**Background**

A firm that rents out disinfection equipment needs an autonomous UV disinfection robot for clinics, care homes and schools. It drives itself through a building and irradiates empty rooms with 254 nm light. Hirers are hardly trained, units travel by van and get knocked, and the firm's technicians repair them. The maker is a service robot builder with machining, sheet metal, welding, painting, printing and assembly, and outside suppliers of plastics, rubber, castings, extrusions, plating, circuit boards and standard parts.

**Goals**

- At least 160 W of lamp power, shining all round. Lamps are a common standard type, changed without tools.
- 2.5 hours on a charge with all lamps lit; recharged within 10 hours.
- 0.7 m/s on the level; climbs 8 degree ramps and 8 mm door sills.
- Lamps go out when a person comes near. An emergency stop cuts lamps and drives.
- One person can wheel it away when its battery is flat.
- A touch screen for a standing user.
- Covers and drive wheels can be replaced singly.

**Constraints**

- 300 a year.
- Turns on the spot within a 500 mm circle; at most 1650 mm tall and 65 kg.
- A push of 50 N at 1.4 m, from any side, must not tip it.
- 100 N sideways on the head, with the base held, and 200 N down on the emergency stop leave no damage.
- It charges at the firm's existing docks: 42 V, 3 A, two contacts 40 mm apart and 134 mm above the floor.
- Whatever the lamps shine on must withstand the light or be replaceable.

# The design

**The lamps set the height**

I start with the light. The common 254 nm lamps are T8 tubes with G13 caps. The long ones, about 1.2 m, would add some 306 mm to the tower and take the robot to about 1770 mm, over the limit. The 30 W tube is 893.4 mm between its cap faces. Five give 150 W, which is short; six give 180 W, stand evenly at 60 degrees and use up three twin-lamp ballasts.

The tubes stand on a 172 mm circle round a mast. A plain round mast would throw much of the light straight back into the glass. I give each tube a flute of two 14 mm radius lobes that meet in a cusp behind it, so that the light is led round the tube. I estimate that 64 % gets out at a reflectance of 0.8; that has to be measured.

One extruded 6063 profile, 927 mm long, is mast, six reflectors, cable duct and six screw ports. Folded reflectors on a separate mast would need many more joints. A year's robots take 278 m of profile, which suits a die of our own. It is sawn, tapped, drilled for the leads and bright anodised.

**A tall lamp on a small base**

Two driven wheels on the middle line let a round base turn on the spot. Four castors support it fore and aft. Each castor swivels 158.5 mm from the centre and reaches 54.5 mm from its swivel, so it sweeps to 213 mm, just inside the 215 mm skirt. They stand only 156 mm apart across, because further out, in the same rows, they would swing past the skirt.

Six wheels on a rigid frame would leave the driven pair hanging whenever castors stand on a sill. So each driven wheel rides on an upright rail with 10 mm of travel each way. Two springs of 1.7 N/mm, stretched by 34.5 mm, give 117 N; with the carrier's own weight each wheel presses down with 143 N. The pair carries 286 N of the robot's 559 N.

Soft springs alone would let the robot rock over its castors at less than 559 N x 78 mm / 1.4 m = 31 N of push. A 10 mm roll bar therefore ties the two carriers. They rise together freely but resist moving apart, and the robot stands on the wheels' 342 mm track. As a rigid body it would then take 559 x 171 / 1400 = 68 N; with the bar's twist I estimate 54 N.

Weight goes low. The floor is a 15 mm steel plate, laser-cut and tapped, which also carries castors, uprights and battery tray. The battery drops through it to 50 mm above the ground. Above the column's foot the structure is aluminium. I estimate the centre of mass at 307 mm.

**Driving it**

An 8 degree ramp asks 559 x sin 8° = 78 N, or 2.7 N m at each 140 mm wheel, and friction of 78/286 = 0.27 before rolling resistance. A gearmotor behind each wheel has no room: from battery to tyre there are 65 mm, and the rail needs those. I use direct-drive hub motors of 4 N m rated and 10 N m peak. At 110 rpm they give 0.8 m/s.

Suppose the whole robot comes down on one wheel. Its load acts 39 mm outside the axle clamp, so the 15 mm C45 axle, with its bore and flat, sees 22 N m and about 80 MPa. C45 yields at some 300 MPa, but the step beside the clamp still needs a radius, and its fatigue has to be worked out. The inner bearing, a 6003, takes 324 N. The rail's seat is 55 mm from the tread's middle, which makes 31 N m. That is why the rail is a wide one, and its moment rating is still to be confirmed.

Drum and cover are turned from 6061, with each bearing seat cut in the same chucking as the diameter that locates it. Axle block and cap are milled. With the band and a side panel off, its leads unplugged and its cable tie cut, a wheel comes out with its motor by the cap's four screws.

At 280 W, 2.5 hours take 700 Wh. A 37 V, 20.8 Ah lithium-ion pack holds 770 Wh.

**Making the light safe**

Four infrared detectors of 110 degrees each look out of the head to the front, back and sides. Their closed contacts form one loop: a person or a broken lead clears a latch on the power board, and two relays in series drop the lamps. The emergency stop's two contacts lie in the coil circuits of the lamp and drive relays, so the computers stay on.

When the drive supply drops, relays short the motor phases and brake the robot. A rotary switch at the rear opens these shorts without any power, so that a dead robot can be pushed.

Lamp leads are PTFE-insulated and climb inside the column, out of the light. Round the tubes' upper ends, an aluminium underside, a black hoop and the head frame keep the light from the inside of the shell, the screen and their leads. The motor cables loop up from the axles with slack for the travel.

**Covers that come off**

At 300 a year I form most covers from ASA sheet over one-sided tools; moulds this size would be hard to justify. Side and rear panels are plain cylinders, so they are cut flat and bent hot over a drum. The front panel has a flat for the sensor window and is vacuum formed. No skirt panel carries a lead, and each comes off by itself.

The head shell is pressure formed. Its chin overhangs the tool, so that is a printed piece bonded in. The screen leans back 32 degrees, with its middle about 1376 mm up. Beside the emergency stop, two rubber buffers under the shell pass a blow to the head frame, 16 mm from its standoffs.

Assembly runs upwards: floor, suspension, motors, battery and boards, sensor shelf, deck and computer. The lamp tower is built on the bench and bolted down with four screws; covers, tubes and head follow. The light ring unplugs at a coupler, the head shell at a coupler and the screen's board, and the tower at a coupler, the ballasts and the computer.

**Check against the brief**

- Lamp power: met, 180 W all round against 160 W. The dose in a room is to be tested.
- Tube change: no tools needed, but the room is to be tested. A tube turns a quarter and can move out 22 mm at the head, where its pins need 20.6 mm.
- Running time: a new pack gives 770 Wh / 280 W = 2.75 h, but one that has lost 10 % misses 2.5 h. The draw has to be measured and the pack enlarged for its ageing. Charging takes 20.8 Ah / 3 A = 6.9 h plus the taper at the end, which is to be tested against 10 h. That is with the robot switched off: left on, its 12 V rail takes up to 1.1 A, and 20.8 / 1.9 = 11 h would miss, so the rail needs a way to switch off on the dock.
- Speed: met, 0.8 m/s against 0.7 m/s. Ramp: torque is met, 2.7 of 4 N m; grip on wet floors is to be tested. Sill: the 10 mm travel covers it, but grip is to be tested here too.
- Person detection, emergency stop and pushing by hand: provided, to be tested on every robot.
- Touch screen: met, 7 inch at 1376 mm. Single replacement: met for band, skirt panels and wheels; dome, collar and light ring need the head off first. Missed for the head shell: its detectors and USB socket are glued in and its screen is taped on, so all need fixings that come undone.
- Size: met as drawn. The charging contacts reach furthest, so it turns in 440 mm; it is 1462 mm tall, of 1650 mm allowed. Mass: met as drawn, 57 kg. With the castors further out, their swivels lie 185 mm from the centre instead of 158.5 mm, so the skirt grows by 27 mm all round and the turning circle to 494 mm. That is still to be checked against 500 mm, and the larger base with its ballast, brakes and larger pack against 65 kg.
- Push of 50 N: missed fore and aft. The leading castors touch 121 mm ahead of the middle, so even a rigid body tips at 559 x 121 / 1400 = 48 N, and on its springs I estimate 37 N. Sideways I estimate 54 N, with a wheel lifting earlier; to be tested. Castors 30 mm further out, in a larger skirt, would raise the 48 N to 60 N. I chose the slimmer base, but before release the castors must go out by these 30 mm and the drive wheels' droop must grow from 10 to 13 mm: with castors touching 151 mm ahead and 185 mm behind, the foot of an 8 degree ramp takes 151 x 185 / 336 x tan 8° = 11.7 mm. The top of the ramp asks as much rise, so that must grow likewise. If the springs again take 11 N, 49 N is left, so ballast in the floor has to be worked out too, and the push tested from every side.
- 100 N on the head: the column stand sees about 83 MPa, against 235 MPa. The deck under it is to be tested, and so are the head shell and its bonded lugs.
- 200 N on the emergency stop: to be tested, since the formed wall varies in thickness.
- Dock: met, contacts 40 mm apart at 134 mm.
- Knocks in the van: not shown; a strapped-down robot has to be shaken with its tubes in.
- Lamp light: column, underside and hoop are metal. Dome, collar and the head shell's rim are ASA, the head's chin is painted nylon, the person detectors' lenses are polyethylene and stand 6 mm proud of the head, and the loudspeaker's paper cone looks down into the hoop, where the head's leads also cross a gap of 12 mm. All get some of the light; their life is to be tested, that of the lenses first, since a clouded one may miss a person.

Three more weak spots are mine. There is no holding brake, so an unpowered robot creeps down a ramp and must be parked on the level. Before release each drive wheel therefore needs a spring-applied brake for over 3.1 N m, which 65 kg would ask, that closes once the electric one has slowed the robot to a creep, with a hand release for a flat battery; room for it has to be found, and it has to be tried on an 8 degree ramp. The electric brake pulls with up to 85 N by my estimate; with the centre of mass at 307 mm that is 26 N m, most of what keeps the rear castors down, so a hard stop on a ramp may lift them. With the castors further out, 273 N x 151 mm = 41 N m keeps them down against the electric brake alone. The spring-applied brakes add at least 2 x 3.1 N m / 70 mm = 89 N, and 174 N x 307 mm = 53 N m would lift them at speed; hard stops down an 8 degree ramp with both brakes must prove the order of closing before release. And a battery change means lifting off tower, deck and shelf, which is workshop work. The model doesn't have the changes needed before release yet: it still has the castor swivels at 158.5 mm, 10 mm of droop and of rise, the axle's sharp step and the head shell's glued and taped parts, and lacks the ballast, the spring-applied brakes, the larger pack and the 12 V rail's switch-off on the dock.

design.py (build123d, millimetres) builds the pieces and their assembly, and ends with product, the parts list, where each made piece names the folder of its shop programs. Its other words: bodies: what moves as one, the first standing still; joins: how the copies of a body hold; joints: a tree, each at 0 in the pose drawn; stops: copies that meet at the end of a range; loops: pins that close a linkage; rolls: how it runs on the floor; springs: their two ends; cables: drawn only; order: each copy with the way it comes from, and how far; show: about six seconds of the product at work; along: threaded on before the wire is fixed; yearly: how many are made in a year; spec: the ratings, loads, sizes and flows of such a product; drives: what moves each axis. Part 1 of 4:

FILE: design.py
"""UV-C disinfection robot: a round two-wheel base, six tubes round a fluted column, and a head with a screen. Forward is -y."""
import functools
import math

from build123d import *


HEIGHT = 1462
WALL = 3  # of all covers
SEAM = 0.5  # gap between two covers
SWELL = 0.15  # room for formed sheet, whose thickness varies

# Band, skirt and sensor window
BODY_R = 215
BAND_Z, BAND_TOP, BAND_LOW = 62, 104, 90
BAND_DRAFT, BAND_EDGE_R = 3, 8
BAND_DIP_Y, BAND_RAMP_Y, BAND_RAMP_R = 52, 92, 50  # the band's top dips beside each wheel
BAND_OPEN_R, BAND_EAR_R = 206.5, 11
SKIRT_TOP = 245
SEAM_ANGLE = 55  # from straight ahead to the first seam
STRIP_W, STRIP_TOP = 22, 218
FACET_Z, FACET_LEAN = 186, 8.5  # the flat round the window starts here and leans back
WINDOW_HALF, WINDOW_TOP, WINDOW_APEX = 58, 48, -13.5  # the triangle that the window is rounded from, up the flat
WINDOW_CORNER_R, WINDOW_NOSE_R = 6, 40
WINDOW_T, WINDOW_LEDGE = 1.5, 2.5  # dark acrylic that passes infrared, for the depth camera
TAB_LAP, TAB_H, TAB_T = 26, 14, 4
END_TAB_Z, SIDE_TAB_Z = (128, 198), (145, 181)
PORT_HALF_ANGLE, PORT_Z, PORT_R = 14, (116, 220), 8  # opening for the rear ports
SONAR_ANGLE, SONAR_Z, SONAR_D, SONAR_RIM_D = 24, 205, 18, 22  # they sit on the port bracket and look through the rear panel, which so carries no lead

# Light ring, dome and collar
DECK_Z, DECK_T = 270, 4
DECK_TOP = DECK_Z + DECK_T
RING_R, RING_H, RING_LAP = 215.5, 19, 2.5  # the ring laps over the deck's edge
CARRIER_T, CARRIER_R, CARRIER_OPEN_R, CARRIER_DRAFT, CARRIER_SCREW_R = 2, 204, 184, 5, 191
DOME_Z = DECK_TOP + RING_H + CARRIER_T + SWELL
DOME_R, DOME_CENTRE = 219, 255  # dome and collar lie on one sphere
COLLAR_Z, COLLAR_TOP, COLLAR_OPEN_R, COLLAR_SCREW_R = 411, 433, 111, 118

# Column and tubes
TUBES = 6
TUBE_D, TUBE_L, TUBE_CAP_D, TUBE_CAP_H = 25.7, 893.4, 24, 10  # T8, 30 W
G13_PITCH, G13_PIN_D, G13_PIN_L = 12.7, 2.4, 7  # G13 cap, IEC 60061
TUBE_R = 86
HOLDER_D, HOLDER_H = 26, 16.8  # the sprung faces bear on the caps and take up the tube's length
HOLDER_FOOT, HOLDER_FOOT_ANGLE, HOLDER_FOOT_T = 18, 120, 6  # the screw foot lies in a lobe of the flute
HOLDER_PEG, HOLDER_PEG_HOLE = (4, 3), 4.2  # with the screw, it keeps a holder from turning
COLUMN_Z = COLLAR_TOP - 2 * WALL
COLUMN_L = TUBE_L + 2 * HOLDER_H
COLUMN_R = 92.5
# A flute is 55 wide at its mouth. Its two lobes meet in a cusp behind the tube and lead the light round the glass: 64 % gets out at a reflectance of 0.8
LOBE_AT, LOBE_ASIDE, LOBE_R, FLUTE_FLARE = 80, 10, 14, 18
COLUMN_WALL, COLUMN_PORT_R, COLUMN_PORT_D, COLUMN_PORT_GAP, COLUMN_BOSS_D, COLUMN_NECK = 2, 82, 5, 2.5, 10, 3
LEAD_HOLE_D, LEAD_HOLE_Z, LEAD_HOLE_ANGLE = 10, 13, 40  # where a lamp lead comes out into its flute
LAMP_LEAD_D, LEAD_ENTRY = 3, -2  # twin lead in PTFE, 600 V; its terminal lies this far from the lobe's middle

# Head
HEAD_Z, HEAD_H, HEAD_R = 1299, 127, 141
HEAD_DRAFT = 1
SHOULDER_Z, SHOULDER_LEAN, SHOULDER_R = 105, 48, 16
POD_W, POD_Z, POD_Y, POD_LEAN = 190, 28, -183, 32  # the screen housing's lower front edge, and its lean
POD_CORNER_R, POD_BLEND_R, HEAD_EDGE_R = 6, 40, 4.5
CHIN_Y = -93  # the chin overhangs the forming tool, so it is a piece of its own, bonded in flush from here forward
CHIN_ROWS = ((0, -1, 0), (6, 8, 0.02), (11, 12.5, 0.07), (14.5, 16.5, 0.17), (17, 19.3, 0.31), (19, 21.3, 0.47), (20.8, 23.1, 0.64), (22.5, 24.8, 0.8), (25, 26.5, 0.94))  # z outside, z inside, share of the swell
GLASS_W, GLASS_H, GLASS_T, GLASS_R, GLASS_UP = 178, 105, 1.1, 5, 58
LCD_W, LCD_H, LCD_T = 164, 97, 3.5  # 7 inch, 1024 x 600
# The glass is taped onto the housing's face, since a routed seat would leave too little of the formed wall
LCD_OPENING = (LCD_W + 3, LCD_H + 2, 3.5)
NOSE_W, NOSE_Y, NOSE_VENT_D, NOSE_VENTS = 36, -165, 6, ((8, -152), (-8, -152))  # the front person detector's box under the screen
PIR_DOME_D, PIR_D, PIR_L, PIR_HOLE, PIR_Z = 12, 10, 14, 10.2, 8.5
PIR_RING_Z, PIR_ANGLES = 60, (0, 90, 180)  # three more look to the sides and back
USB_AT, USB_SLOT, MIC_AT = (70, -152), (10, 5), (60, -152)
LUG_R, LUG_D, LUG_W, LUG_H, LUG_INSERT = 131, 11, 18, 16, (5, 6)  # bonded inside the shell's rim, for the screws through the underside
LUG_ANGLES = (38, 142, 218, 322)
HEAD_SEAT_R, HEAD_SEAT_H = 138.2, 20  # the formed wall is up to 4.4 thick at the rim, so lugs and underside lie in a routed seat
HEAD_OPEN_R, HEAD_NOTCH_R, HEAD_POST_R = 102, 121, 118
SHROUD_R, SHROUD_T = 123.5, 1  # round the tubes' ends, from the underside to the head frame
TURRET_D, TURRET_EDGE_R = 60, 1.5
TURRET_BORE, TURRET_EYE_D, TURRET_GLASS_D, CAMERA_GLASS_T, TURRET_SCREW_R, TURRET_TAP = 44, 20, 30, 1, 26, 9
STOP_AT = (0, 72)  # the stop button stands behind the turret

UP = (Align.CENTER, Align.CENTER, Align.MIN)
DOWN = (Align.CENTER, Align.CENTER, Align.MAX)
CLEAR = {3: 3.4, 4: 4.5, 5: 5.5, 6: 6.6}  # clearance holes
SINK = {3: 6.8, 4: 9, 5: 11.2}  # countersinks for ISO 10642
SIDES = (1, -1)


def tan(angle):
    return math.tan(math.radians(angle))


def polar(r, angle):
    return r * math.cos(math.radians(angle)), r * math.sin(math.radians(angle))


def ring_of(r, count, start=0):
    return [polar(r, start + k * 360 / count) for k in range(count)]


def grid(dx, dy, x=0, y=0):
    return [(x + i * dx / 2, y + j * dy / 2) for i in SIDES for j in SIDES]


SEAM_ANGLES = (SEAM_ANGLE - 90, 90 - SEAM_ANGLE, 90 + SEAM_ANGLE, 270 - SEAM_ANGLE)  # from +x
TUBE_ANGLES = [30 + k * 360 / TUBES for k in range(TUBES)]
POST_SCREW_R = 191
FACET = Plane((0, -BODY_R, FACET_Z), (1, 0, 0), (0, *polar(1, 180 - FACET_LEAN)))
SCREEN = Plane((0, POD_Y, POD_Z), (1, 0, 0), (0, *polar(1, 180 - POD_LEAN)))
SHOULDER_CENTRE = SHOULDER_Z - SHOULDER_R * (tan((SHOULDER_LEAN - HEAD_DRAFT) / 2) + tan(HEAD_DRAFT))
LUGS = [polar(LUG_R, a) for a in LUG_ANGLES]
HEAD_POSTS = [polar(HEAD_POST_R, a) for a in (60, 120, 240, 300)]
GLASS = Plane(SCREEN.from_local_coords((0, GLASS_UP)), SCREEN.x_dir, SCREEN.z_dir)
HEAD_TOP = HEAD_Z + HEAD_H
TURRET_H = HEIGHT - HEAD_TOP
TURRET_SCREWS = ring_of(TURRET_SCREW_R, 3, 90)
HEAD_TOP_HOLES = [(16, (0, 0)), (16.3, STOP_AT), *[(CLEAR[3], p) for p in TURRET_SCREWS]]
COLLAR_SCREWS = ring_of(COLLAR_SCREW_R, 6)
COLUMN_PORTS, COLUMN_TAP = ring_of(COLUMN_PORT_R, TUBES), 18
CARRIER_SCREWS = ring_of(CARRIER_SCREW_R, 4, 45)
LED_Z, LED_ANGLE, LED_LEAD_D = 10.5, 30, 6
LED_LEAD_HOLE = Plane((*polar(CARRIER_R, LED_ANGLE), LED_Z), z_dir=(*polar(1, LED_ANGLE), 0))
SONAR_WINDOWS = [Plane((*polar(BODY_R, a), SONAR_Z), z_dir=(*polar(1, a), 0)) for a in (90 - SONAR_ANGLE, 90 + SONAR_ANGLE)]
HOLDER_SCREW = polar(HOLDER_FOOT, HOLDER_FOOT_ANGLE)
TAB_LAND = TAB_T - 0.3  # the flat that the seam strip is stuck on
RING_ARC = 359.9  # a hoop with a bonded or welded butt joint

# Frame
SHEET, THIN = 3, 2  # bent steel; the inside radius is one thickness
FLOOR_Z, FLOOR_T, FLOOR_R = 100, 15, 209  # the floor carries castors, battery and uprights; the tower is kept light, so that the centre of mass is only 307 high
FLOOR_TOP = FLOOR_Z + FLOOR_T
WELL_X, WELL_Y = 126, 76  # the floor's cut-out for each wheel
SHELF_Z, SHELF_R, SHELF_FRONT, SHELF_LIDAR_D = 241, 211, -202.5, 76
UPRIGHT_X, UPRIGHT_Y, UPRIGHT_W, UPRIGHT_LEG, UPRIGHT_SCREW, UPRIGHT_PITCH = 116, 118, 66, 24, 16, 30
POST_R, POST_W, POST_LEG, POST_PITCH = BODY_R - WALL - TAB_T, 30, 26, 18
TRAY_L, TRAY_W, TRAY_Z, TRAY_BRIM = 280, 104, 43, 24
TRAY_SCREWS = grid(200, 134) + grid(70, 134)
STAND_W, STAND_L, STAND_T, STAND_FOOT = 204, 160, 4, 32
STAND_SCREWS = grid(244, 110)
FOOT_PLATE_R, FOOT_PLATE_T, TOP_PLATE_R, TOP_PLATE_T = 123, 6, 100, 6
STAND_TOP, COLUMN_TOP = COLUMN_Z - FOOT_PLATE_T, COLUMN_Z + COLUMN_L
STAND_H = STAND_TOP - DECK_TOP
FRAME_LIFT, FRAME_R = 12, SHROUD_R + 1  # the frame is the shroud's lid; the shell's lugs and detectors pass outside it
FRAME_Z = COLUMN_TOP + TOP_PLATE_T + FRAME_LIFT
FRAME_SCREWS = [polar(68, a) for a in (60, 120, 240, 300)]
GROMMET_D, GROMMET_BORE, LEAD_GROMMET_D, LEAD_GROMMET_BORE = 30, 24, 10, 7
GROMMETS = [(60, 122), (-60, 122)]  # power, data
CLINCH = {5: (6.4, 8.7, 2), 6: (8.7, 11, 4)}  # hardened self-clinching nuts: hole, body and height
CLINCH_HOLE = CLINCH[5][0]
LEAD_RISE = 29  # lamp leads run this far behind a lobe's middle

# Castors
CASTOR_X, CASTOR_Y = 78, 138
CASTOR_D, CASTOR_W, CASTOR_TRAIL, CASTOR_FORK, CASTOR_T = 75, 30, 17, 46, 2.5
CASTOR_PLATE, CASTOR_HOLES, CASTOR_RACE = (84, 62), (70, 48), 9
CASTORS = grid(2 * CASTOR_X, 2 * CASTOR_Y)
CASTOR_SCREWS = [p for at in CASTORS for p in grid(*CASTOR_HOLES, *at)]
UPRIGHTS = [(side, y) for y in (0, UPRIGHT_Y) for side in SIDES]
UPRIGHT_SCREWS = [(side * (UPRIGHT_X - UPRIGHT_SCREW), y + k * UPRIGHT_PITCH / 2) for side, y in UPRIGHTS for k in SIDES]

# Suspension
LEAD_IN = 0.5
TRAVEL = 10
RAIL_W, RAIL_T, RAIL_L, RAIL_Z, RAIL_ROWS, RAIL_PITCH, RAIL_TAP = 42, 9.5, 100, 189, 23, 40, 7  # wide miniature 15: one to a wheel, so there is nothing to align
RAIL_H, CARRIAGE, CARRIAGE_HOLES, CARRIAGE_TAP = 16, (60, 57, 74), (45, 35), 4.5  # width, length of the steel, length over the end caps
PLATE_X, PLATE_T, PLATE_W, PLATE_Z = UPRIGHT_X + RAIL_H, 6, 70, 55
STOP_Z, STOP_D, STOP_BUSH_D, STOP_BUSH_L = 130, 12, 20, 12  # a polyurethane bush cushions both ends of the travel
TIE_Y, TIE_Z, TIE_HOLE, TIE_W = 27, 132, 4.5, 2.5
SPRING_X, SPRING_Y, SPRING_Z = PLATE_X + PLATE_T / 2, (TRAY_W - SHEET) / 2, (66, 216)  # z: the middle of each hook's wire, where the spring's lengths are taken
HOOK_HOLE, HOOK_EYE_R, SPRING_ROOM = 4, 4.5, 10
SPRING_WIRE, SPRING_D, SPRING_COILS = 2, 15, 44.75  # 1.7 N/mm, wound without tension; the hooks stand square to each other
SPRING_FREE = (SPRING_COILS + 1) * SPRING_WIRE + 2 * SPRING_D - 3 * SPRING_WIRE
SPRING_L = SPRING_Z[1] - SPRING_Z[0]
# The castors stand only 156 apart, so a roll bar ties the two carriers together: they rise and fall freely as a pair, and against a lean the robot stands on the wheels' track of 342.
BAR_D, BAR_BEND_R, BAR_HALF, BAR_Y, BAR_ARM, BAR_PLAY = 10, 15, 168, 74, 52, 0.1  # 60 N for each mm between the carriers
BAR_TIP, BAR_Z, BAR_PIN_Y = PLATE_X + 0.5, RAIL_Z, BAR_Y - BAR_ARM
BAR_BUSH_D, BAR_BUSH_BORE, BAR_BUSH_L, FORK_PLAY = 12, BAR_D - 0.1, 20, 0.3  # the bush is shut in between the carriage and the bar's bend
SADDLE_L, SADDLE_W, SADDLE_T, SADDLE_PITCH, SADDLE_INSET = 38, 16, UPRIGHT_Y - UPRIGHT_W / 2 - BAR_Y, 24, 15  # a pair on the front flange of each rear upright
BLOCK_L, BLOCK_W, BLOCK_TOP, BLOCK_GAP, CAP_W, CAP_LOW = 22, 64, 19, 0.5, 40, 13  # heights from the axle's middle
BLOCK_CHANNEL, BLOCK_SCREWS, CAP_SCREWS = 15.2, [(-25, 10), (25, 10)], [(y, z) for y in (-13.5, 13.5) for z in (5.5, 16.5)]

# Hub motor: z runs outward along the axle from the tread's middle
WHEEL_X, WHEEL_D, TYRE_W, TYRE_EDGE_R = 171, 140, 36, 7
AXLE_Z = WHEEL_D / 2
DRUM_D, DRUM_LIP_D, DRUM_LIP, DRUM_BORE, DRUM_END = 120, 124, 2, 106, 29
COVER_T, COVER_BOSS_D, COVER_SCREW_R = 3, 40, 56.5
OUTER_BEARING, OUTER_BEARING_Z = (12, 28, 8), 18  # 6001
INNER_BEARING, INNER_BEARING_Z = (17, 35, 10), -21  # 6003
WAVE_WASHER_OD, WAVE_WASHER_ID, WAVE_WASHER_T, WAVE_WASHER_FREE, WAVE_WASHER_HIGH = 24, 17.2, 0.25, 1.2, 0.9  # free and fitted; preloads both bearings and takes up the stack's tolerances
AXLE_D, AXLE_FLAT, AXLE_BORE, AXLE_COLLAR_D = 15, 6, 7, 22
AXLE_START, AXLE_STEP, AXLE_END = PLATE_X - BLOCK_L - WHEEL_X, PLATE_X + PLATE_T - WHEEL_X, 25.5
AXLE_WINDOW, AXLE_WINDOW_W, HUB_Z, KEY = (-9, 2), 6, (3, 15), (4, 10)  # the cable's way out; the stator's hub; key width and length
CIRCLIP_T, CIRCLIP_GROOVE_D, CIRCLIP_GROOVE_W = 1, 16.2, 1.1  # DIN 471, 17
CABLE_BEND = 3.3  # radius, in diameters
MOTOR_CABLE_D, MOTOR_CABLE_END, MOTOR_CABLE_BEND = 5, (20.5, HUB_Z[0]), (-1, -4.3)  # from the stator's web into the axle's bore
STATOR_D, STACK_Z, COIL_END, SLOTS = 94, (-6, 12), 4, 27
MAGNET_Z, POLES, AIR_GAP = (-8, 14), 30, 0.5
SEAT_R, SEAT_Z, SEAT_POST_D, SEAT_TAP = 27, -10.5, 6, 7  # the stator's seats for Hall board and encoder reader stand clear of the winding
HALL_R, HALL_SPAN, HALL_SCREW_ANGLE, PCB = (23.5, 48.5), 96, 36, 1.6
HALL_ANGLE, HALL_APART = 11.5 * 360 / SLOTS, 3 * 360 / SLOTS  # on a slot; three slots are 600 electrical degrees
HALL_BODY, HALL_AT, HALL_PITCH = (1.5, 4, 3), 46, 1.27  # flat TO-92, in notches that face the magnets
ENCODER_D, READER_GAP, READER_R, READER_T, READER_ANGLE, READER_SPAN = 45, 0.6, 33, 3.5, 20, 60
READER_SCREWS, READER_PEGS, READER_PEG = [polar(SEAT_R, side * 21) for side in (1, -1)], [polar(SEAT_R, side * 9) for side in (1, -1)], (2, 2)
HALL_SCREWS = [polar(SEAT_R, side * HALL_SCREW_ANGLE) for side in (1, -1)]
COVER_SCREWS = ring_of(COVER_SCREW_R, 6)

# Electrics
BATTERY, PAD_T, PAD_SQUEEZE, CLAMP_W, CLAMP_FOOT = (176, 90, 176), 6, 2, 50, 21  # the clamps squeeze the foam pad by a third
BATTERY_Z = TRAY_Z + SHEET + PAD_T - PAD_SQUEEZE
CLAMP_H, CLAMP_SCREWS = BATTERY_Z + BATTERY[2] + THIN - FLOOR_TOP, grid(36, 120)
DRIVER, DRIVER_Y, DRIVER_HOLES = (150, 97, 31), -126, (140, 60)
LIDAR_Y, LIDAR_Z, LIDAR_W, LIDAR_TOP, LIDAR_HOLES = -150, 194, 54, 265, (44, 44)
CRADLE_W, CRADLE_L, CRADLE_BRIM, CRADLE_TAB = 84, 56, 22, (56, 39)
CRADLE_SCREWS = grid(110, 40, 0, LIDAR_Y)
EYE, EYE_Z, EYE_PITCH = (70, 16, 20), 218, 40  # the depth camera behind the window
EYE_Y = LIDAR_Y - CRADLE_L / 2 - 2 * SHEET
PORTS_Y, PORTS_W, PORTS_H, PORTS_FOOT = 198, 124, 108, 24
WING_X, WING_L, WING_H = 66, 36, 36  # the bracket's wings turn forward here, square to the ultrasonic sensors
SONAR_SEAT_R = polar(PORTS_Y, SONAR_ANGLE)[0] + polar(WING_X, SONAR_ANGLE)[1]
SONARS = [window.offset(SONAR_SEAT_R - BODY_R) for window in SONAR_WINDOWS]
RELEASE_Z, RELEASE_D, RELEASE_BUSH_L, RELEASE_BODY, RELEASE_KNOB_H, RELEASE_TURN = 202, 16, 5, (30, 30, 42), 10, 90  # frees the wheels for pushing
PORTS_SCREWS = [(-45, 182), (45, 182)]
PORT_ROW_Z, PORT_HOLES = 168, {"button": (30, 19.2), "jack": (0, 12.2), "network": (-30, 20.2)}
DOCK_BLOCK, DOCK_Z, DOCK_PITCH, DOCK_SCREW_PITCH = (90, 24, 16), 134, 40, 76
CONTACT_D, CONTACT_H, CONTACT_L, CONTACT_THREAD, CONTACT_SHANK, DOCK_BORE = 18, 4, 30, 16, (9.8, 11.5), (10, 12)
TERMINAL_T, TERMINAL_L, TERMINAL_D = 0.8, 16, 5
BOARD, BOARD_Y, BOARD_LIFT = (176, 90), 123, 10
BOARD_Z = FLOOR_TOP + BOARD_LIFT
BOARD_HOLES = [(x, y) for x in (-83, 0, 83) for y in (-40, 40)]
FUSE_PEG, FUSE_PEG_D = (31, -19), 2.4
BOARD_PLUGS = {"battery": (26, -36), "drive": (66, -36), "lamp 1": (80, 18), "lamp 2": (80, 6), "lamp 3": (80, -6), "computer": (2, 21), "head": (-11, 21), "sonar 1": (63, 38), "ring": (51, 38),
               "fan": (40, 38), "button": (27, 37), "jack": (13, 37), "dock": (-13, 37), "sonar 2": (-62, 38), "person": (-73, 17), "stop": (-73, 1), "serial": (-73, -15), "driver": (-35, -39),
               "brake 1": (83, -26), "brake 2": (11, -35), "release": (-73, -28)}
BRAKE_BOARD, BRAKE_HOLES, BRAKES = (52, 72), grid(44, 64), [(side * 104, -116) for side in SIDES]
BRAKE_PLUGS = {"motor": (0, 29), "driver": (0, -27), "coil": (13, 30), "release": (0, -4.5)}
BOARD_SCREWS = [(x, y + BOARD_Y) for x, y in BOARD_HOLES] + [(x + u, y + v) for x, y in BRAKES for u, v in BRAKE_HOLES]
ITX, ITX_LIFT = 170, 30  # mini-ITX
ITX_HOLES = [(-78.65, 74.84), (78.83, 51.98), (-78.65, -80.1), (78.83, -80.1)]
ITX_Z = DECK_TOP + ITX_LIFT
IMU, IMU_PITCH = (36, 36, 14), 44
VENT_R, VENT, VENT_ANGLES = 163, (30, 6.5), range(28, 60, 5)  # outlets in the deck, to each side of straight ahead
FAN_Y, FAN, FAN_T, FAN_PITCH = 150, 60, 15, 50
BALLAST, BALLAST_PITCH, BALLAST_Y, BALLAST_Z = (134, 42, 30), 146, -125, 346
ANDROID, ANDROID_Y, ANDROID_LIFT, ANDROID_HOLES = (110, 70), -72, 8, (100, 60)
ANDROID_Z = FRAME_Z + SHEET + ANDROID_LIFT
SPEAKER_AT = (-80, 20)
BUFFER_D, BUFFER_H, BUFFER_STUD, BUFFERS = 12, 8, 8, [(STOP_AT[0] + side * 24, STOP_AT[1]) for side in SIDES]  # back the shell against a blow on the stop button
BUFFER_Z = HEAD_TOP - WALL - BUFFER_H
PLUG, PLUG_IN, PLUG_OUT, PLUG_GRIP = (12, 8), 6, 9, 0.03
COUPLER, COUPLER_PITCH, COUPLER_FLANGE, COUPLER_WAYS, COUPLER_Z = (44, 14, 20), 52, 2.5, (-14, 0, 14), 14  # the tower and the head shell unplug here
FOOT_COUPLER, HEAD_COUPLER = (-112, 111), (75, 15)
RING_COUPLER, RING_COUPLER_PITCH, RING_COUPLER_AT = (16, *COUPLER[1:]), 24, (80, 145)  # the light ring plugs in on the open deck

# Loudspeaker
SPEAKER_FRAME_W = 40  # frame's width, both ways
SPEAKER_FRAME_DEEP = 18  # depth behind the flange
SPEAKER_FRAME_CUT = 37  # cut-out
SPEAKER_FRAME_PITCH = 33  # between the screw holes, both ways
SPEAKER_FRAME_HOLE = 3.2  # screw hole
SPEAKER_FRAME_TRAY = 8  # basket depth
SPEAKER_FRAME_MAG = 30  # magnet diameter
SPEAKER_FRAME_MAG_T = 6  # magnet thickness
SPEAKER_FRAME_MAG_ID = 14  # magnet's hole
SPEAKER_FRAME_PLATE = 2  # thickness of each steel plate at the magnet

# Emergency stop
EMERGENCY_STOP_D = 16  # threaded body in the hole
EMERGENCY_STOP_COLLAR = 20  # collar diameter
EMERGENCY_STOP_COLLAR_H = 5  # collar height
EMERGENCY_STOP_HEAD = 30  # mushroom head diameter
EMERGENCY_STOP_HEAD_H = 14  # head height
EMERGENCY_STOP_RISE = 27  # head's top above the panel, without a key
EMERGENCY_STOP_TRAVEL = 4  # travel to the latch
EMERGENCY_STOP_KEY_D = 0  # lock barrel in the head, 0 for twist release
EMERGENCY_STOP_PANEL = 2  # panel thickness that it is drawn for
EMERGENCY_STOP_MAX_PANEL = 3.5  # thickest panel
EMERGENCY_STOP_NUT = 20  # fixing ring diameter
EMERGENCY_STOP_NUT_H = 4  # fixing ring height
EMERGENCY_STOP_DEEP = 28  # depth behind the panel's front, without solder tabs
EMERGENCY_STOP_BLOCK_W = 8.8  # width of one contact block
EMERGENCY_STOP_BLOCK_L = 17.8  # length of the contact blocks
EMERGENCY_STOP_BLOCKS = 2  # contact blocks side by side
EMERGENCY_STOP_SCREW = 0  # head of a terminal screw, turned from behind (0: solder tabs)
EMERGENCY_STOP_TERM_W = 2.8  # solder tab's width (0: screw terminals)
EMERGENCY_STOP_TERM_T = 0.5  # solder tab's thickness
EMERGENCY_STOP_TERM_L = 6  # solder tab's length


def facing(at, way, across=None):
    """A place whose z points that way."""
    return (Plane(at, across, way) if across else Plane(at, z_dir=way)).location


def above(points, z):
    return [Pos(x, y, z) for x, y in points]


def beneath(points, z):
    return [Pos(x, y, z) * Rot(180, 0, 0) for x, y in points]


BATTERY_SOCKETS = [facing((BOARD_PLUGS["battery"][0] + 8, BATTERY[1] / 2, 160), (0, 1, 0), (1, 0, 0))]  # its lead arches over the roll bar
DRIVER_SOCKETS = [Pos(x, y, DRIVER[2]) for x, y in ((52, -23), (-52, -23), (52, 38), (-35, 38), (52, 10), (-52, 10))]  # left and right phases, supply, control, left and right sensors
ITX_SOCKETS = [facing((x, ITX / 2, z), (0, 1, 0), (1, 0, 0)) for x, z in ((-67, 10), (-67, 24), (-53, 10), (-53, 24), (-22, 24), (0, 24), (22, 10), (60, 10))]
BALLAST_SOCKETS = [facing((side * BALLAST[0] / 2, y, 19), (side, 0, 0), (0, 1, 0)) for side, y in ((1, 0), (-1, -10), (-1, 10))]  # supply, two lamps
ANDROID_SOCKETS = [facing((x, ANDROID[1] / 2, 8), (0, 1, 0), (1, 0, 0)) for x in (-7, 7)]
COUPLER_SOCKETS, RING_SOCKETS = ([facing((x, side * COUPLER[1] / 2, COUPLER_Z), (0, side, 0), (1, 0, 0)) for side in SIDES for x in ways] for ways in (COUPLER_WAYS, (0,)))


# ---------------------------------------------------------------- Covers of the base

def band_section(inset=0):
    """The pan that the band is trimmed from, inset from its outside."""
    rise = BAND_TOP - BAND_Z + 15
    with BuildSketch(Plane.XZ) as section:
        foot = BODY_R - (BAND_TOP - BAND_Z - inset) * tan(BAND_DRAFT) - inset
        Polygon((0, inset), (foot, inset), (foot + rise * tan(BAND_DRAFT), inset + rise), (0, inset + rise), align=None)
        fillet(section.vertices().sort_by_distance((foot, inset, 0))[0], BAND_EDGE_R - inset)
    return section.sketch


def band_line(lift=0):
    """All that lies above the band's top edge, seen from the side."""
    half = [(BAND_DIP_Y, BAND_LOW + lift), (BAND_RAMP_Y, BAND_TOP + lift), (250, BAND_TOP + lift), (250, DECK_Z)]
    with BuildSketch(Plane.YZ) as above:
        Polygon(*half, *[(-y, z) for y, z in reversed(half)], align=None)
        fillet(above.vertices().filter_by(lambda v: abs(v.X) < BODY_R), BAND_RAMP_R)
    return above.sketch


def band_opening():
    with BuildSketch() as opening:
        Circle(BAND_OPEN_R)
        for angle in SEAM_ANGLES:
            with Locations(polar(POST_SCREW_R + 15, angle)):
                SlotCenterToCenter(30, 2 * BAND_EAR_R, rotation=angle, mode=Mode.SUBTRACT)
        fillet(opening.vertices().filter_by(lambda v: math.hypot(v.X, v.Y) > BAND_OPEN_R - 1 and abs(v.Y) > 1), 8)
    return opening.sketch


def make_band():
    with BuildPart() as band:
        revolve(band_section(), axis=Axis.Z)
        revolve(band_section(WALL), axis=Axis.Z, mode=Mode.SUBTRACT)
        extrude(Pos(0, 0, -BAND_Z) * band_line(), amount=250, both=True, mode=Mode.SUBTRACT)
        extrude(band_opening(), amount=BAND_EDGE_R, mode=Mode.SUBTRACT)
        with Locations(*[polar(POST_SCREW_R, a) for a in SEAM_ANGLES]):
            Hole(CLEAR[4] / 2)
    return band.part


def skirt_drum(inset=0, facet=False):
    with BuildPart() as drum:
        with Locations((0, 0, BAND_Z)):
            Cylinder(BODY_R - inset, DECK_Z - BAND_Z, align=UP)
        if facet:
            split(bisect_by=FACET.offset(-inset), keep=Keep.BOTTOM)
    return drum.part


def skirt_panel(middle, half_angle, facet=False):
    """A sector of the skirt about the direction middle, with half a notch for the seam strip in each edge."""
    with BuildPart() as panel:
        add(skirt_drum(0, facet))
        add(skirt_drum(WALL, facet), mode=Mode.SUBTRACT)
        extrude(band_line(SEAM), amount=250, both=True, mode=Mode.INTERSECT)
        split(bisect_by=Plane.XY.offset(SKIRT_TOP), keep=Keep.BOTTOM)
        for side in SIDES:
            edge = middle + side * half_angle
            split(bisect_by=Plane((0, 0, 0), z_dir=(*polar(1, edge - side * 90), 0)).offset(SEAM / 2))
            with BuildSketch(Plane((*polar(BODY_R, edge), STRIP_TOP - 100), (0, 0, 1), (*polar(1, edge), 0))):
                SlotOverall(200, STRIP_W)
            extrude(amount=10, both=True, mode=Mode.SUBTRACT)
    return panel.part


def window_outline(inset=0):
    with BuildSketch() as outline:
        Polygon((-WINDOW_HALF, WINDOW_TOP), (0, WINDOW_APEX), (WINDOW_HALF, WINDOW_TOP), align=None)
        fillet(outline.vertices().group_by(Axis.Y)[-1], WINDOW_CORNER_R)
        fillet(outline.vertices().sort_by(Axis.Y)[0], WINDOW_NOSE_R)
        if inset:
            offset(amount=-inset)
    return outline.sketch


def make_front_panel():
    with BuildPart() as panel:
        add(skirt_panel(-90, SEAM_ANGLE, facet=True))
        extrude(FACET.offset(-WINDOW_T) * window_outline(), amount=WALL, mode=Mode.SUBTRACT)
        extrude(FACET * window_outline(WINDOW_LEDGE), amount=-2 * WALL, mode=Mode.SUBTRACT)
    return panel.part


def make_side_panel():
    return skirt_panel(0, 90 - SEAM_ANGLE)


def make_rear_panel():
    with BuildPart() as panel:
        add(skirt_panel(90, SEAM_ANGLE))
        for reach in (BODY_R - 20, BODY_R + 5):
            with BuildSketch(Plane((0, reach, sum(PORT_Z) / 2), (-1, 0, 0), (0, 1, 0))):
                RectangleRounded(2 * reach * tan(PORT_HALF_ANGLE), PORT_Z[1] - PORT_Z[0], PORT_R)
        loft(mode=Mode.SUBTRACT)
        with Locations(*SONAR_WINDOWS):
            Cylinder(SONAR_RIM_D / 2, 4 * WALL, mode=Mode.SUBTRACT)
    return panel.part


def make_sensor_window():
    with BuildPart() as window:
        extrude(window_outline(0.2), amount=WINDOW_T)
    return window.part


def make_seam_strip():
    length = STRIP_TOP - BAND_TOP - 1.5 * SEAM
    with BuildPart() as strip:
        with BuildSketch() as outline:
            Rectangle(STRIP_W - SEAM, length, align=(Align.CENTER, Align.MIN))
            fillet(outline.vertices().group_by(Axis.Y)[-1], STRIP_W / 2 - SEAM)
        extrude(amount=WALL)
    return strip.part


def make_skirt_tab():
    """Bonded behind a panel's edge."""
    with BuildPart() as tab:
        with BuildSketch():
            with Locations((-TAB_LAP, 0)):
                RectangleRounded(TAB_LAP + STRIP_W / 2 - 3, TAB_H, 2, align=(Align.MIN, Align.CENTER))
        extrude(amount=TAB_LAND, taper=1)
        with Locations((0, 0, TAB_T + WALL - BODY_R)):
            Cylinder(BODY_R - WALL, 2 * TAB_H, rotation=(90, 0, 0), mode=Mode.INTERSECT)
        with Locations((0, 0, TAB_LAND)):
            CounterSinkHole(CLEAR[3] / 2, SINK[3] / 2, counter_sink_angle=90)
    return tab.part


def make_light_ring():
    with BuildPart() as ring:
        with BuildSketch(Plane.XZ):
            with Locations((RING_R, 0)):
                Rectangle(WALL, RING_H + RING_LAP, align=(Align.MAX, Align.MIN))
        revolve(axis=Axis.Z, revolution_arc=RING_ARC)
    return ring.part


def carrier_section(inset=0):
    """A dish with a wide brim; inset moves its surface up and in."""
    slant = inset * tan(45 - CARRIER_DRAFT / 2)
    foot, lip = (CARRIER_R - slant, inset), (CARRIER_R + RING_H * tan(CARRIER_DRAFT) - slant, RING_H + inset)
    with BuildSketch(Plane.XZ) as section:
        Polygon((0, inset), foot, lip, (250, lip[1]), (250, 40), (0, 40), align=None)
        fillet(section.vertices().sort_by_distance((*foot, 0))[0], 2 * CARRIER_T - inset)
        fillet(section.vertices().sort_by_distance((*lip, 0))[0], CARRIER_T + inset)
    return section.sketch


def make_ring_carrier():
    with BuildPart() as carrier:
        revolve(carrier_section(), axis=Axis.Z)
        revolve(carrier_section(CARRIER_T), axis=Axis.Z, mode=Mode.SUBTRACT)
        Cylinder(RING_R, 2 * RING_H, align=UP, mode=Mode.INTERSECT)
        Hole(CARRIER_OPEN_R)
        with Locations(*CARRIER_SCREWS):
            Hole(CLEAR[4] / 2)
        with Locations(LED_LEAD_HOLE):
            Cylinder(LED_LEAD_D / 2, 4 * CARRIER_T, mode=Mode.SUBTRACT)
    return carrier.part


def dome_section(inset=0):
    """The dome steps in under the collar and ends in a flat; z = 0 is its rim."""
    ledge, flat = COLLAR_Z - SEAM - DOME_Z, COLLAR_TOP - WALL - DOME_Z
    with BuildSketch(Plane.XZ) as section:
        for radius, top in ((DOME_R, ledge), (DOME_R - WALL - 0.2, flat)):
            with BuildSketch(mode=Mode.PRIVATE) as zone:
                with Locations((0, DOME_CENTRE - DOME_Z)):
                    Circle(radius - inset)
                with Locations((0, top - inset)):
                    Rectangle(250, top - inset + 12, align=(Align.MIN, Align.MAX), mode=Mode.INTERSECT)
            add(zone.sketch)
        rim, root, top = (section.vertices().filter_by(lambda v: v.X > 1 and v.Y > 1).sort_by(Axis.X, reverse=True))
        fillet(rim, 5 - inset)
        fillet(section.vertices().sort_by_distance(root)[0], 1 + inset)
        fillet(section.vertices().sort_by_distance(top)[0], 6 - inset)
    return section.sketch


def make_dome():
    with BuildPart() as dome:
        revolve(dome_section(), axis=Axis.Z)
        revolve(dome_section(WALL), axis=Axis.Z, mode=Mode.SUBTRACT)
        split(bisect_by=Plane.XY)
        Hole(COLLAR_OPEN_R)
        with Locations(*[(*p, COLUMN_Z - DOME_Z) for p in COLLAR_SCREWS]):
            Cylinder(CLEAR[3] / 2, 4 * WALL, mode=Mode.SUBTRACT)
    return dome.part


def collar_section(inset=0):
    top = COLLAR_TOP - COLLAR_Z - inset
    with BuildSketch(Plane.XZ) as section:
        with Locations((0, DOME_CENTRE - COLLAR_Z)):
            Circle(DOME_R - inset)
        with Locations((0, top)):
            Rectangle(250, top + 12, align=(Align.MIN, Align.MAX), mode=Mode.INTERSECT)
        fillet(section.vertices().group_by(Axis.Y)[-1].sort_by(Axis.X)[-1], 6 - inset)
    return section.sketch


def make_collar():
    with BuildPart() as collar:
        revolve(collar_section(), axis=Axis.Z)
        revolve(collar_section(WALL), axis=Axis.Z, mode=Mode.SUBTRACT)
        split(bisect_by=Plane.XY)
        Hole(COLLAR_OPEN_R)
        with Locations(*[(*p, COLLAR_TOP - COLLAR_Z) for p in COLLAR_SCREWS]):
            CounterSinkHole(CLEAR[3] / 2, SINK[3] / 2, counter_sink_angle=90)
    return collar.part


# ---------------------------------------------------------------- Column and tubes

def flute(inset=0):
    """The flute on +x, grown by inset: two lobes, and flanks that flare out from them."""
    with BuildSketch() as room:
        root = Vector(LOBE_AT, LOBE_ASIDE) + Vector(polar(LOBE_R + inset, 90 + FLUTE_FLARE))
        tip = root + Vector(polar(2 * LOBE_R, FLUTE_FLARE))
        with BuildLine():
            cusp = (LOBE_AT - math.sqrt((LOBE_R + inset) ** 2 - LOBE_ASIDE ** 2), 0)
            RadiusArc(cusp, root, LOBE_R + inset)
            Polyline(root, tip, (tip.X, 0))
            mirror(about=Plane.XZ)
        make_face()
        fillet(room.vertices().sort_by_distance((*cusp, 0))[0], 1)
    return room.sketch


def column_section():
    """Six flutes mirror the tubes; an open screw port stands on a neck behind each land."""
    face, back = flute(), flute(COLUMN_WALL)
    with BuildSketch() as hollow:
        Circle(COLUMN_R - COLUMN_WALL)
        with PolarLocations(0, TUBES, TUBE_ANGLES[0]):
            add(back, mode=Mode.SUBTRACT)
        with PolarLocations(COLUMN_PORT_R, TUBES):
            Circle(COLUMN_BOSS_D / 2, mode=Mode.SUBTRACT)
            Rectangle(COLUMN_BOSS_D, COLUMN_NECK, align=(Align.MIN, Align.CENTER), mode=Mode.SUBTRACT)
        fillet(hollow.vertices().filter_by(lambda v: math.hypot(v.X, v.Y) > COLUMN_PORT_R + 1), 1)
        with PolarLocations(COLUMN_PORT_R, TUBES):
            Circle(COLUMN_PORT_D / 2)
            Rectangle(COLUMN_BOSS_D, COLUMN_PORT_GAP, align=(Align.MAX, Align.CENTER))
    with BuildSketch() as section:
        Circle(COLUMN_R)
        with PolarLocations(0, TUBES, TUBE_ANGLES[0]):
            add(face, mode=Mode.SUBTRACT)
        fillet(section.vertices().filter_by(lambda v: math.hypot(v.X, v.Y) > COLUMN_R - 1 and abs(v.Y) > 1), 1.5)
        add(hollow.sketch, mode=Mode.SUBTRACT)
    return section.sketch


def lead_hole(angle, z, side=1):
    """In the flute at that angle: z points from the middle of one lobe into its wall."""
    return Plane(Vector(LOBE_AT, -side * LOBE_ASIDE, z).rotate(Axis.Z, angle), (0, 0, 1), (*polar(1, angle + 180 + side * LEAD_HOLE_ANGLE), 0))


def make_column():
    with BuildPart() as column:
        extrude(column_section(), amount=COLUMN_L)
        for z in (0, COLUMN_L):
            with Locations(*[(*p, z) for p in COLUMN_PORTS]):
                Cylinder(3, 2 * COLUMN_TAP, mode=Mode.SUBTRACT)
        with Locations(*[lead_hole(a, z).offset(LOBE_R) for a in TUBE_ANGLES for z in (LEAD_HOLE_Z, COLUMN_L - LEAD_HOLE_Z)]):
            Cylinder(LEAD_HOLE_D / 2, 4 * COLUMN_WALL, mode=Mode.SUBTRACT)
    return column.part


def make_flute_grommet():
    """Grips a lamp lead; its lips lie on the lobe's curve."""
    with BuildPart() as grommet:
        with Locations((0, 0, LOBE_R - 2.5)):
            Cone(LEAD_HOLE_D / 2 + 1.5, LEAD_HOLE_D / 2, COLUMN_WALL + 3.5, align=UP)
        with BuildSketch(Plane.YZ):
            Circle(LOBE_R + COLUMN_WALL)
            Circle(LOBE_R, mode=Mode.SUBTRACT)
        extrude(amount=LEAD_HOLE_D, both=True, mode=Mode.SUBTRACT)
        with Locations((0, 0, LOBE_R - 1.5)):
            Cylinder(LEAD_HOLE_D / 2, COLUMN_WALL + 2, align=UP)
        Hole(LAMP_LEAD_D / 2, 2 * LOBE_R)
    return grommet.part


def make_tube_glass():
    with BuildPart() as glass:
        with Locations((0, 0, TUBE_CAP_H)):
            Cylinder(TUBE_D / 2, TUBE_L - 2 * TUBE_CAP_H, align=UP)
        fillet(glass.edges().filter_by(GeomType.CIRCLE), 2)
    return glass.part


def make_tube_cap():
    with BuildPart() as cap:
        Cylinder(TUBE_CAP_D / 2, TUBE_CAP_H, align=UP)
        chamfer(cap.edges().group_by(Axis.Z)[0], 0.8)
        with GridLocations(0, G13_PITCH, 1, 2):
            Cylinder(G13_PIN_D / 2, G13_PIN_L, align=DOWN)
    return cap.part


def make_lamp_holder():
    """G13 twist holder: the pins go in through the slot at +x and turn a quarter in the ring groove, where its contact springs grip them."""
    with BuildPart() as holder:
        Cylinder(HOLDER_D / 2, HOLDER_H, align=UP)
        chamfer(holder.edges().group_by(Axis.Z)[-1], 1)
        with BuildSketch():
            with Locations(polar(HOLDER_FOOT / 2, HOLDER_FOOT_ANGLE)):
                SlotCenterToCenter(HOLDER_FOOT, 12, rotation=HOLDER_FOOT_ANGLE)
        extrude(amount=HOLDER_FOOT_T)
        with BuildSketch(Plane.XY.offset(HOLDER_H)):
            Circle((G13_PITCH + G13_PIN_D) / 2)
            Circle((G13_PITCH - G13_PIN_D) / 2, mode=Mode.SUBTRACT)
            with Locations((5, 0)):
                Rectangle(HOLDER_D - 2, G13_PIN_D + 0.6)
        extrude(amount=-G13_PIN_L - 1, mode=Mode.SUBTRACT)
        with Locations(HOLDER_SCREW):
            Hole(CLEAR[3] / 2)
        Cylinder(HOLDER_PEG[0] / 2, HOLDER_PEG[1], align=DOWN)
        chamfer(holder.edges().group_by(Axis.Z)[0], LEAD_IN)
        for side in SIDES:  # push-in terminals
            with Locations(Pos(-TUBE_R, 0) * lead_hole(0, LEAD_HOLE_Z, side).offset(LEAD_ENTRY).location):
                Cylinder(LAMP_LEAD_D / 2 + 0.1, HOLDER_D / 2, align=UP, mode=Mode.SUBTRACT)
    return holder.part


# ---------------------------------------------------------------- Covers of the head

def rolled_over(rise, radius, lean):
    """How far a wall that leans in by lean falls away where it rounds over; rise is measured from the rounding's centre."""
    r, up = polar(radius, lean)
    return r - (rise - up) * tan(lean) - math.sqrt(max(radius ** 2 - rise ** 2, 0)) if rise > up else 0


def drum_radius(z, inset=0):
    """The head's drum: a drafted wall that rounds over into a chamfered shoulder."""
    bend_z = min(z, SHOULDER_CENTRE + polar(SHOULDER_R - inset, SHOULDER_LEAN)[1])
    return HEAD_R - inset - bend_z * tan(HEAD_DRAFT) - rolled_over(bend_z - SHOULDER_CENTRE, SHOULDER_R - inset, HEAD_DRAFT) - (z - bend_z) * tan(SHOULDER_LEAN)


def head_outline(z, inset=0):
    """The right half of the head's outline at that height, from the back: drum, blend, side, corner and face of the screen housing."""
    edge = functools.partial(rolled_over, z - HEAD_H + HEAD_EDGE_R, HEAD_EDGE_R - inset)
    r, half = drum_radius(z, inset) - edge(SHOULDER_LEAN), POD_W / 2 - inset - (z - POD_Z) * tan(HEAD_DRAFT) - edge(HEAD_DRAFT)
    front = POD_Y + (z - POD_Z) * tan(POD_LEAN) + inset / math.cos(math.radians(POD_LEAN)) + edge(POD_LEAN)
    blend, corner = POD_BLEND_R + inset, POD_CORNER_R - inset
    centre = Vector(half + blend, -math.sqrt((r + blend) ** 2 - (half + blend) ** 2), z)
    root = Vector(centre.X * r / (r + blend), centre.Y * r / (r + blend), z)
    side, nose, face = Vector(half, centre.Y, z), Vector(half, front + corner, z), Vector(half - corner, front, z)
    return [Edge.make_three_point_arc((0, r, z), (r, 0, z), root), Edge.make_tangent_arc(root, (root.Y, -root.X, 0), side), Edge.make_line(side, nose),
            Edge.make_tangent_arc(nose, (0, -1, 0), face), Edge.make_line(face, (0, front, z))]


def flipped(point):
    return Vector(-point.X, point.Y, point.Z)


def head_section(z, inset=0):
    drum, *flank, face = head_outline(z, inset)
    return Wire([Edge.make_three_point_arc(flipped(drum @ 1), drum @ 0, drum @ 1), *flank, Edge.make_line(face @ 0, flipped(face @ 0)), *[e.mirror(Plane.YZ) for e in reversed(flank)]])


def chin_section(z, swell, top, inset):
    """Under the screen housing, whose outline at top it takes by the share swell, the head falls back to its drum."""
    r, (drum, *flank, face) = drum_radius(z, inset), head_outline(top, inset)
    runs = [[edge @ (k / 8) for k in range(9)] for edge in (*flank, Edge.make_line(face @ 0, flipped(face @ 0)))]
    runs = [[Vector(p.X, p.Y).normalized() * (r + swell * (math.hypot(p.X, p.Y) - drum_radius(top, inset))) + Vector(0, 0, z) for p in run] for run in runs]
    runs += [[flipped(p) for p in reversed(run)] for run in runs[2::-1]]
    return Wire([Edge.make_three_point_arc(runs[-1][-1], (0, r, z), runs[0][0]), *[Edge.make_spline(run) for run in runs]])


@functools.cache
def head_form(inset=0):
    """The head without its chin, inset from its outside and drawn on past its rim, which is at z = 0."""
    knee, bend_r = HEAD_H - HEAD_EDGE_R, SHOULDER_R - inset
    bend = [SHOULDER_CENTRE + polar(bend_r, HEAD_DRAFT + (SHOULDER_LEAN - HEAD_DRAFT) * k / 4)[1] for k in range(5)]
    edge = [knee + polar(HEAD_EDGE_R - inset, angle)[1] for angle in range(0, 91, 15)]
    wall, slope = ([a + (b - a) * k / 4 for k in range(5)] for a, b in ((-12 - inset, bend[0]), (bend[-1], knee)))
    zones = [Solid.make_loft([head_section(z, inset) for z in heights]).faces().sort_by(Axis.Z) for heights in (wall, bend, slope, edge)]
    return Solid(Shell([zones[0][0], *[face for zone in zones for face in zone[1:-1]], zones[-1][-1]]))


def chin_form(inset=0):
    return Solid.make_loft([chin_section(inner_z if inset else outer_z, swell, POD_Z, inset) for outer_z, inner_z, swell in CHIN_ROWS] + [head_section(POD_Z + inset / 3, inset)])


def nose_form(inset=0):
    with BuildPart() as nose:
        with BuildSketch(Plane.XY.offset(inset)):
            with Locations((0, NOSE_Y + inset)):
                RectangleRounded(NOSE_W - 2 * inset, 34 + 2 * inset, 4 - inset, align=(Align.CENTER, Align.MIN))
        extrude(amount=POD_Z - 3.5 + inset)
    return nose.part


DETECTORS = [facing((0, NOSE_Y, PIR_Z), (0, -1, 0))] + [facing((*polar(drum_radius(PIR_RING_Z) + SWELL, a), PIR_RING_Z), (*polar(1, a), 0)) for a in PIR_ANGLES]


def make_head_shell():
    with BuildPart() as shell:
        add(head_form())
        add(head_form(WALL), mode=Mode.SUBTRACT)
        split(bisect_by=Plane.XY)
        with Locations((0, CHIN_Y, POD_Z)):  # notch for the chin
            Box(4 * HEAD_R, HEAD_R, 2 * POD_Z, align=(Align.CENTER, Align.MAX, Align.MAX), mode=Mode.SUBTRACT)
        Cylinder(HEAD_SEAT_R, 2 * HEAD_SEAT_H, rotation=(0, 0, -90), mode=Mode.SUBTRACT)
        with BuildSketch(GLASS):
            RectangleRounded(*LCD_OPENING)
        extrude(amount=WALL + 1, both=True, mode=Mode.SUBTRACT)
        for d, at in HEAD_TOP_HOLES:
            with Locations((*at, HEAD_H)):
                Cylinder(d / 2, 4 * WALL, mode=Mode.SUBTRACT)
        with Locations(*DETECTORS[1:]):
            Cylinder(PIR_HOLE / 2, 4 * WALL, mode=Mode.SUBTRACT)
    return shell.part


def make_head_chin():
    with BuildPart() as chin:
        add(chin_form())
        add(nose_form())
        add(chin_form(WALL), mode=Mode.SUBTRACT)
        add(nose_form(WALL), mode=Mode.SUBTRACT)
        split(bisect_by=Plane.XZ.offset(-CHIN_Y))
        with Locations(DETECTORS[0]):
            Cylinder(PIR_HOLE / 2, 4 * WALL, mode=Mode.SUBTRACT)
        with BuildSketch(Plane.XY.offset(-1)):  # USB socket and microphone
            with Locations(USB_AT):
                RectangleRounded(*USB_SLOT, 1)
            with Locations(MIC_AT):
                Circle(1.5)
        extrude(amount=POD_Z + 1, mode=Mode.SUBTRACT)
        with Locations(*NOSE_VENTS):
            Cylinder(NOSE_VENT_D / 2, 2 * WALL + 1, mode=Mode.SUBTRACT)
    return chin.part

def make_shell_lug():
    """Its back is bonded in the shell's routed seat; z = 0 lies on the underside."""
    with BuildPart() as lug:
        with BuildSketch() as outline:
            Polygon((-LUG_D / 2, -LUG_D / 2), (LUG_D, -LUG_W / 2 - 1), (LUG_D, LUG_W / 2 + 1), (-LUG_D / 2, LUG_D / 2), align=None)
            fillet(outline.vertices().group_by(Axis.X)[0], 4)
            Circle(LUG_INSERT[0] / 2, mode=Mode.SUBTRACT)
        extrude(amount=LUG_H)
        with Locations((-LUG_R, 0)):
            Cylinder(HEAD_SEAT_R - 0.1, LUG_H, align=UP, mode=Mode.INTERSECT)
    return lug.part


def underside_opening():
    """The tubes pass here, and tilt out through the notches when they are changed.."""
    with BuildSketch() as opening:
        Circle(HEAD_OPEN_R)
        with PolarLocations(HEAD_NOTCH_R - 30, TUBES, TUBE_ANGLES[0]):
            SlotOverall(60, 29)
        fillet(opening.vertices().filter_by(lambda v: abs(math.hypot(v.X, v.Y) - HEAD_OPEN_R) < 0.01 and abs(v.Y) > 1), 3)
    return opening.sketch


def make_head_underside():
    """A metal ring in the shell's rim, which bears the lamps' light."""
    with BuildPart() as underside:
        with BuildSketch():
            Circle(HEAD_SEAT_R - 0.7)
            add(underside_opening(), mode=Mode.SUBTRACT)
            add(circles(CLEAR[4], HEAD_POSTS + LUGS), mode=Mode.SUBTRACT)
        extrude(amount=WALL)
    return underside.part


def make_lamp_shroud():
    """A black hoop that the four posts centre. With underside and frame it keeps the tubes' light from the head's plastics, leads and screen.."""
    with BuildPart() as shroud:
        with BuildSketch(Plane.XZ):
            with Locations((SHROUD_R, 0)):
                Rectangle(SHROUD_T, FRAME_Z - HEAD_Z - WALL, align=(Align.MAX, Align.MIN))
        revolve(axis=Axis.Z, revolution_arc=RING_ARC)
    return shroud.part


def make_turret():
    """A turned cup with a seat for the camera's window."""
    with BuildPart() as turret:
        Cylinder(TURRET_D / 2, TURRET_H, align=UP)
        fillet(turret.edges().group_by(Axis.Z)[-1], TURRET_EDGE_R)
        Cylinder(TURRET_BORE / 2, TURRET_H - WALL, align=UP, mode=Mode.SUBTRACT)
        with Locations(*TURRET_SCREWS):
            Cylinder(1.5, TURRET_TAP, align=UP, mode=Mode.SUBTRACT)
        with Locations((0, 0, TURRET_H)):
            CounterBoreHole(TURRET_EYE_D / 2, TURRET_GLASS_D / 2 + 0.2, CAMERA_GLASS_T)
    return turret.part


# ---------------------------------------------------------------- Frame

def folded(corners, t, plane):
    """The section of a sheet whose middle runs through the square corners, bent with an inside radius of t."""
    points = [Vector(c) for c in corners]
    ways = [(b - a).normalized() for a, b in zip(points, points[1:])]
    lefts = [Vector(-way.Y, way.X) * t / 2 for way in ways]
    shifts = [lefts[0], *[a + b for a, b in zip(lefts, lefts[1:])], lefts[-1]]
    with BuildSketch(plane) as section:
        Polygon(*[p - s for p, s in zip(points, shifts)], *reversed([p + s for p, s in zip(points, shifts)]), align=None)
        for corner, shift, before, after in zip(points[1:], shifts[1:], ways, ways[1:]):
            inward = shift * before.cross(after).Z
            fillet(section.vertices().sort_by_distance(corner + inward)[0], t)
            fillet(section.vertices().sort_by_distance(corner - inward)[0], 2 * t)
    return section.sketch


def hat(width, low, high, brim, t, plane, upside_down=False):
    """A hat section of that outside width, with its crown's outside at high and its brims' outside at low."""
    half, way = (width - t) / 2, -1 if upside_down else 1
    path = [(width / 2 + brim, low + way * t / 2), (half, low + way * t / 2), (half, high - way * t / 2)]
    return folded(path + [(-u, v) for u, v in reversed(path)], t, plane)


def channel(height, leg, t, plane):
    """A C section whose back stands on the origin, with its legs toward -x."""
    return folded([(-leg, t / 2), (-t / 2, t / 2), (-t / 2, height - t / 2), (-leg, height - t / 2)], t, plane)


def circles(d, points):
    with BuildSketch() as holes:
        with Locations(*points):
            Circle(d / 2)
    return holes.sketch


POST_SCREWS = [polar(POST_SCREW_R, a) for a in SEAM_ANGLES]
POST_FEET = [tuple((Rot(0, 0, a) * Pos(POST_SCREW_R, side * POST_PITCH / 2)).position)[:2] for a in SEAM_ANGLES for side in SIDES]
ANCHORS = [(side * SPRING_X, side * way * SPRING_Y) for side in SIDES for way in SIDES]
FLOOR_TAPS = {6: CASTOR_SCREWS, 5: TRAY_SCREWS + CLAMP_SCREWS, 4: grid(*DRIVER_HOLES, 0, DRIVER_Y) + PORTS_SCREWS + POST_SCREWS, 3: BOARD_SCREWS}


def make_floor_plate():
    with BuildPart() as plate:
        with BuildSketch() as outline:
            Circle(FLOOR_R)
            for side in SIDES:
                with Locations((side * (WELL_X + 60), 0)):
                    Rectangle(120, 2 * WELL_Y, mode=Mode.SUBTRACT)
            Rectangle(BATTERY[0] + 2, BATTERY[1] + 2, mode=Mode.SUBTRACT)
            fillet(outline.vertices(), 4)
            add(circles(CLEAR[3], POST_FEET), mode=Mode.SUBTRACT)
            for d, points in FLOOR_TAPS.items():
                add(circles(d, points), mode=Mode.SUBTRACT)
        extrude(amount=FLOOR_T)
        with Locations(*beneath(UPRIGHT_SCREWS, 0)):
            CounterSinkHole(CLEAR[5] / 2, SINK[5] / 2, counter_sink_angle=90)
    return plate.part


def make_battery_tray():
    """The suspension's springs hook into an ear at each end of its walls."""
    eye = SPRING_Z[0] - hook_shift(SHEET) - TRAY_Z
    with BuildPart() as tray:
        extrude(hat(TRAY_W, FLOOR_Z - TRAY_Z, 0, TRAY_BRIM, SHEET, Plane.YZ, upside_down=True), amount=TRAY_L / 2, both=True)
        with BuildSketch():
            with GridLocations(TRAY_L, 0, 2, 1):  # the axle clamps dip through here
                RectangleRounded(76, PLATE_W + 4, 5)
        extrude(amount=SHEET, mode=Mode.SUBTRACT)
        with BuildSketch(Plane.XZ):
            with Locations((SPRING_X - SPRING_ROOM, eye)):
                Rectangle(2 * SPRING_ROOM, FLOOR_Z, align=(Align.MIN, Align.MIN))
            with Locations((SPRING_X, eye)):
                Circle(TRAY_L / 2 - SPRING_X, mode=Mode.SUBTRACT)
                Circle(HOOK_HOLE / 2)
            mirror(about=Plane.YZ)
        extrude(amount=TRAY_W, both=True, mode=Mode.SUBTRACT)
        with Locations(*TRAY_SCREWS):
            Hole(CLEAR[5] / 2)
    return tray.part


def make_battery_clamp():
    leg = BATTERY[1] / 2 + 1 + THIN / 2
    with BuildPart() as clamp:
        extrude(folded([(leg + CLAMP_FOOT, THIN / 2), (leg, THIN / 2), (leg, CLAMP_H - THIN / 2), (leg - CLAMP_FOOT, CLAMP_H - THIN / 2)], THIN, Plane.YZ), amount=CLAMP_W / 2, both=True)
        with Locations(*CLAMP_SCREWS):
            Hole(CLEAR[5] / 2)
    return clamp.part


def make_battery_pad():
    with BuildPart() as pad:
        with BuildSketch():
            RectangleRounded(BATTERY[0] - 6, BATTERY[1] - 6, 5)
        extrude(amount=PAD_T)
    return pad.part


RAIL_HOLES = [(side * RAIL_ROWS / 2, k * RAIL_PITCH) for side in SIDES for k in (-1, 0, 1)]
RAIL_SCREWS = [(y, RAIL_Z + z) for y, z in RAIL_HOLES]


def make_upright():
    """A channel from floor to deck. The two beside the battery carry a rail and its stop, the rear two the roll bar's saddles."""
    height, bend = DECK_Z - FLOOR_TOP, 2 * SHEET
    half = (UPRIGHT_W - SHEET) / 2
    with BuildPart() as upright:
        extrude(channel(height, UPRIGHT_LEG, SHEET, Plane.XZ), amount=UPRIGHT_W / 2 - bend - SHEET, both=True)
        with Locations((0, 0, bend)):
            Box(SHEET, UPRIGHT_W - 2 * bend, height - 2 * bend, align=(Align.MAX, Align.CENTER, Align.MIN))
        extrude(folded([(-UPRIGHT_LEG, -half), (-SHEET / 2, -half), (-SHEET / 2, half), (-UPRIGHT_LEG, half)], SHEET, Plane.XY.offset(bend + SHEET)), amount=height - 2 * (bend + SHEET), dir=(0, 0, 1))
        with Locations((-UPRIGHT_SCREW, -UPRIGHT_PITCH / 2), (-UPRIGHT_SCREW, UPRIGHT_PITCH / 2)):
            Hole(CLINCH_HOLE / 2)
        with Locations(facing((0, 0, STOP_Z - FLOOR_TOP), (1, 0, 0))):
            Hole(CLINCH_HOLE / 2)
        with Locations(*[facing((0, y, z - FLOOR_TOP), (1, 0, 0)) for y, z in RAIL_SCREWS]):
            Hole(CLEAR[4] / 2)
        with Locations(*[facing((-SADDLE_INSET, 0, BAR_Z + side * SADDLE_PITCH / 2 - FLOOR_TOP), (0, 1, 0)) for side in SIDES]):
            Hole(2)
    return upright.part


POST_TAPS = [z - FLOOR_TOP for z in END_TAB_Z + SIDE_TAB_Z]


def make_seam_post():
    height = SHELF_Z - FLOOR_TOP
    with BuildPart() as post:
        extrude(channel(height, POST_LEG, SHEET, Plane.XZ), amount=POST_W / 2, both=True)
        for y, z in ((-POST_PITCH / 2, 0), (POST_PITCH / 2, 0), (0, height)):
            with Locations((POST_SCREW_R - POST_R, y, z)):
                Cylinder(1.5, 3 * SHEET, mode=Mode.SUBTRACT)
        with Locations(*[facing((0, 0, z), (1, 0, 0)) for z in POST_TAPS]):
            Hole(1.5)
    return post.part
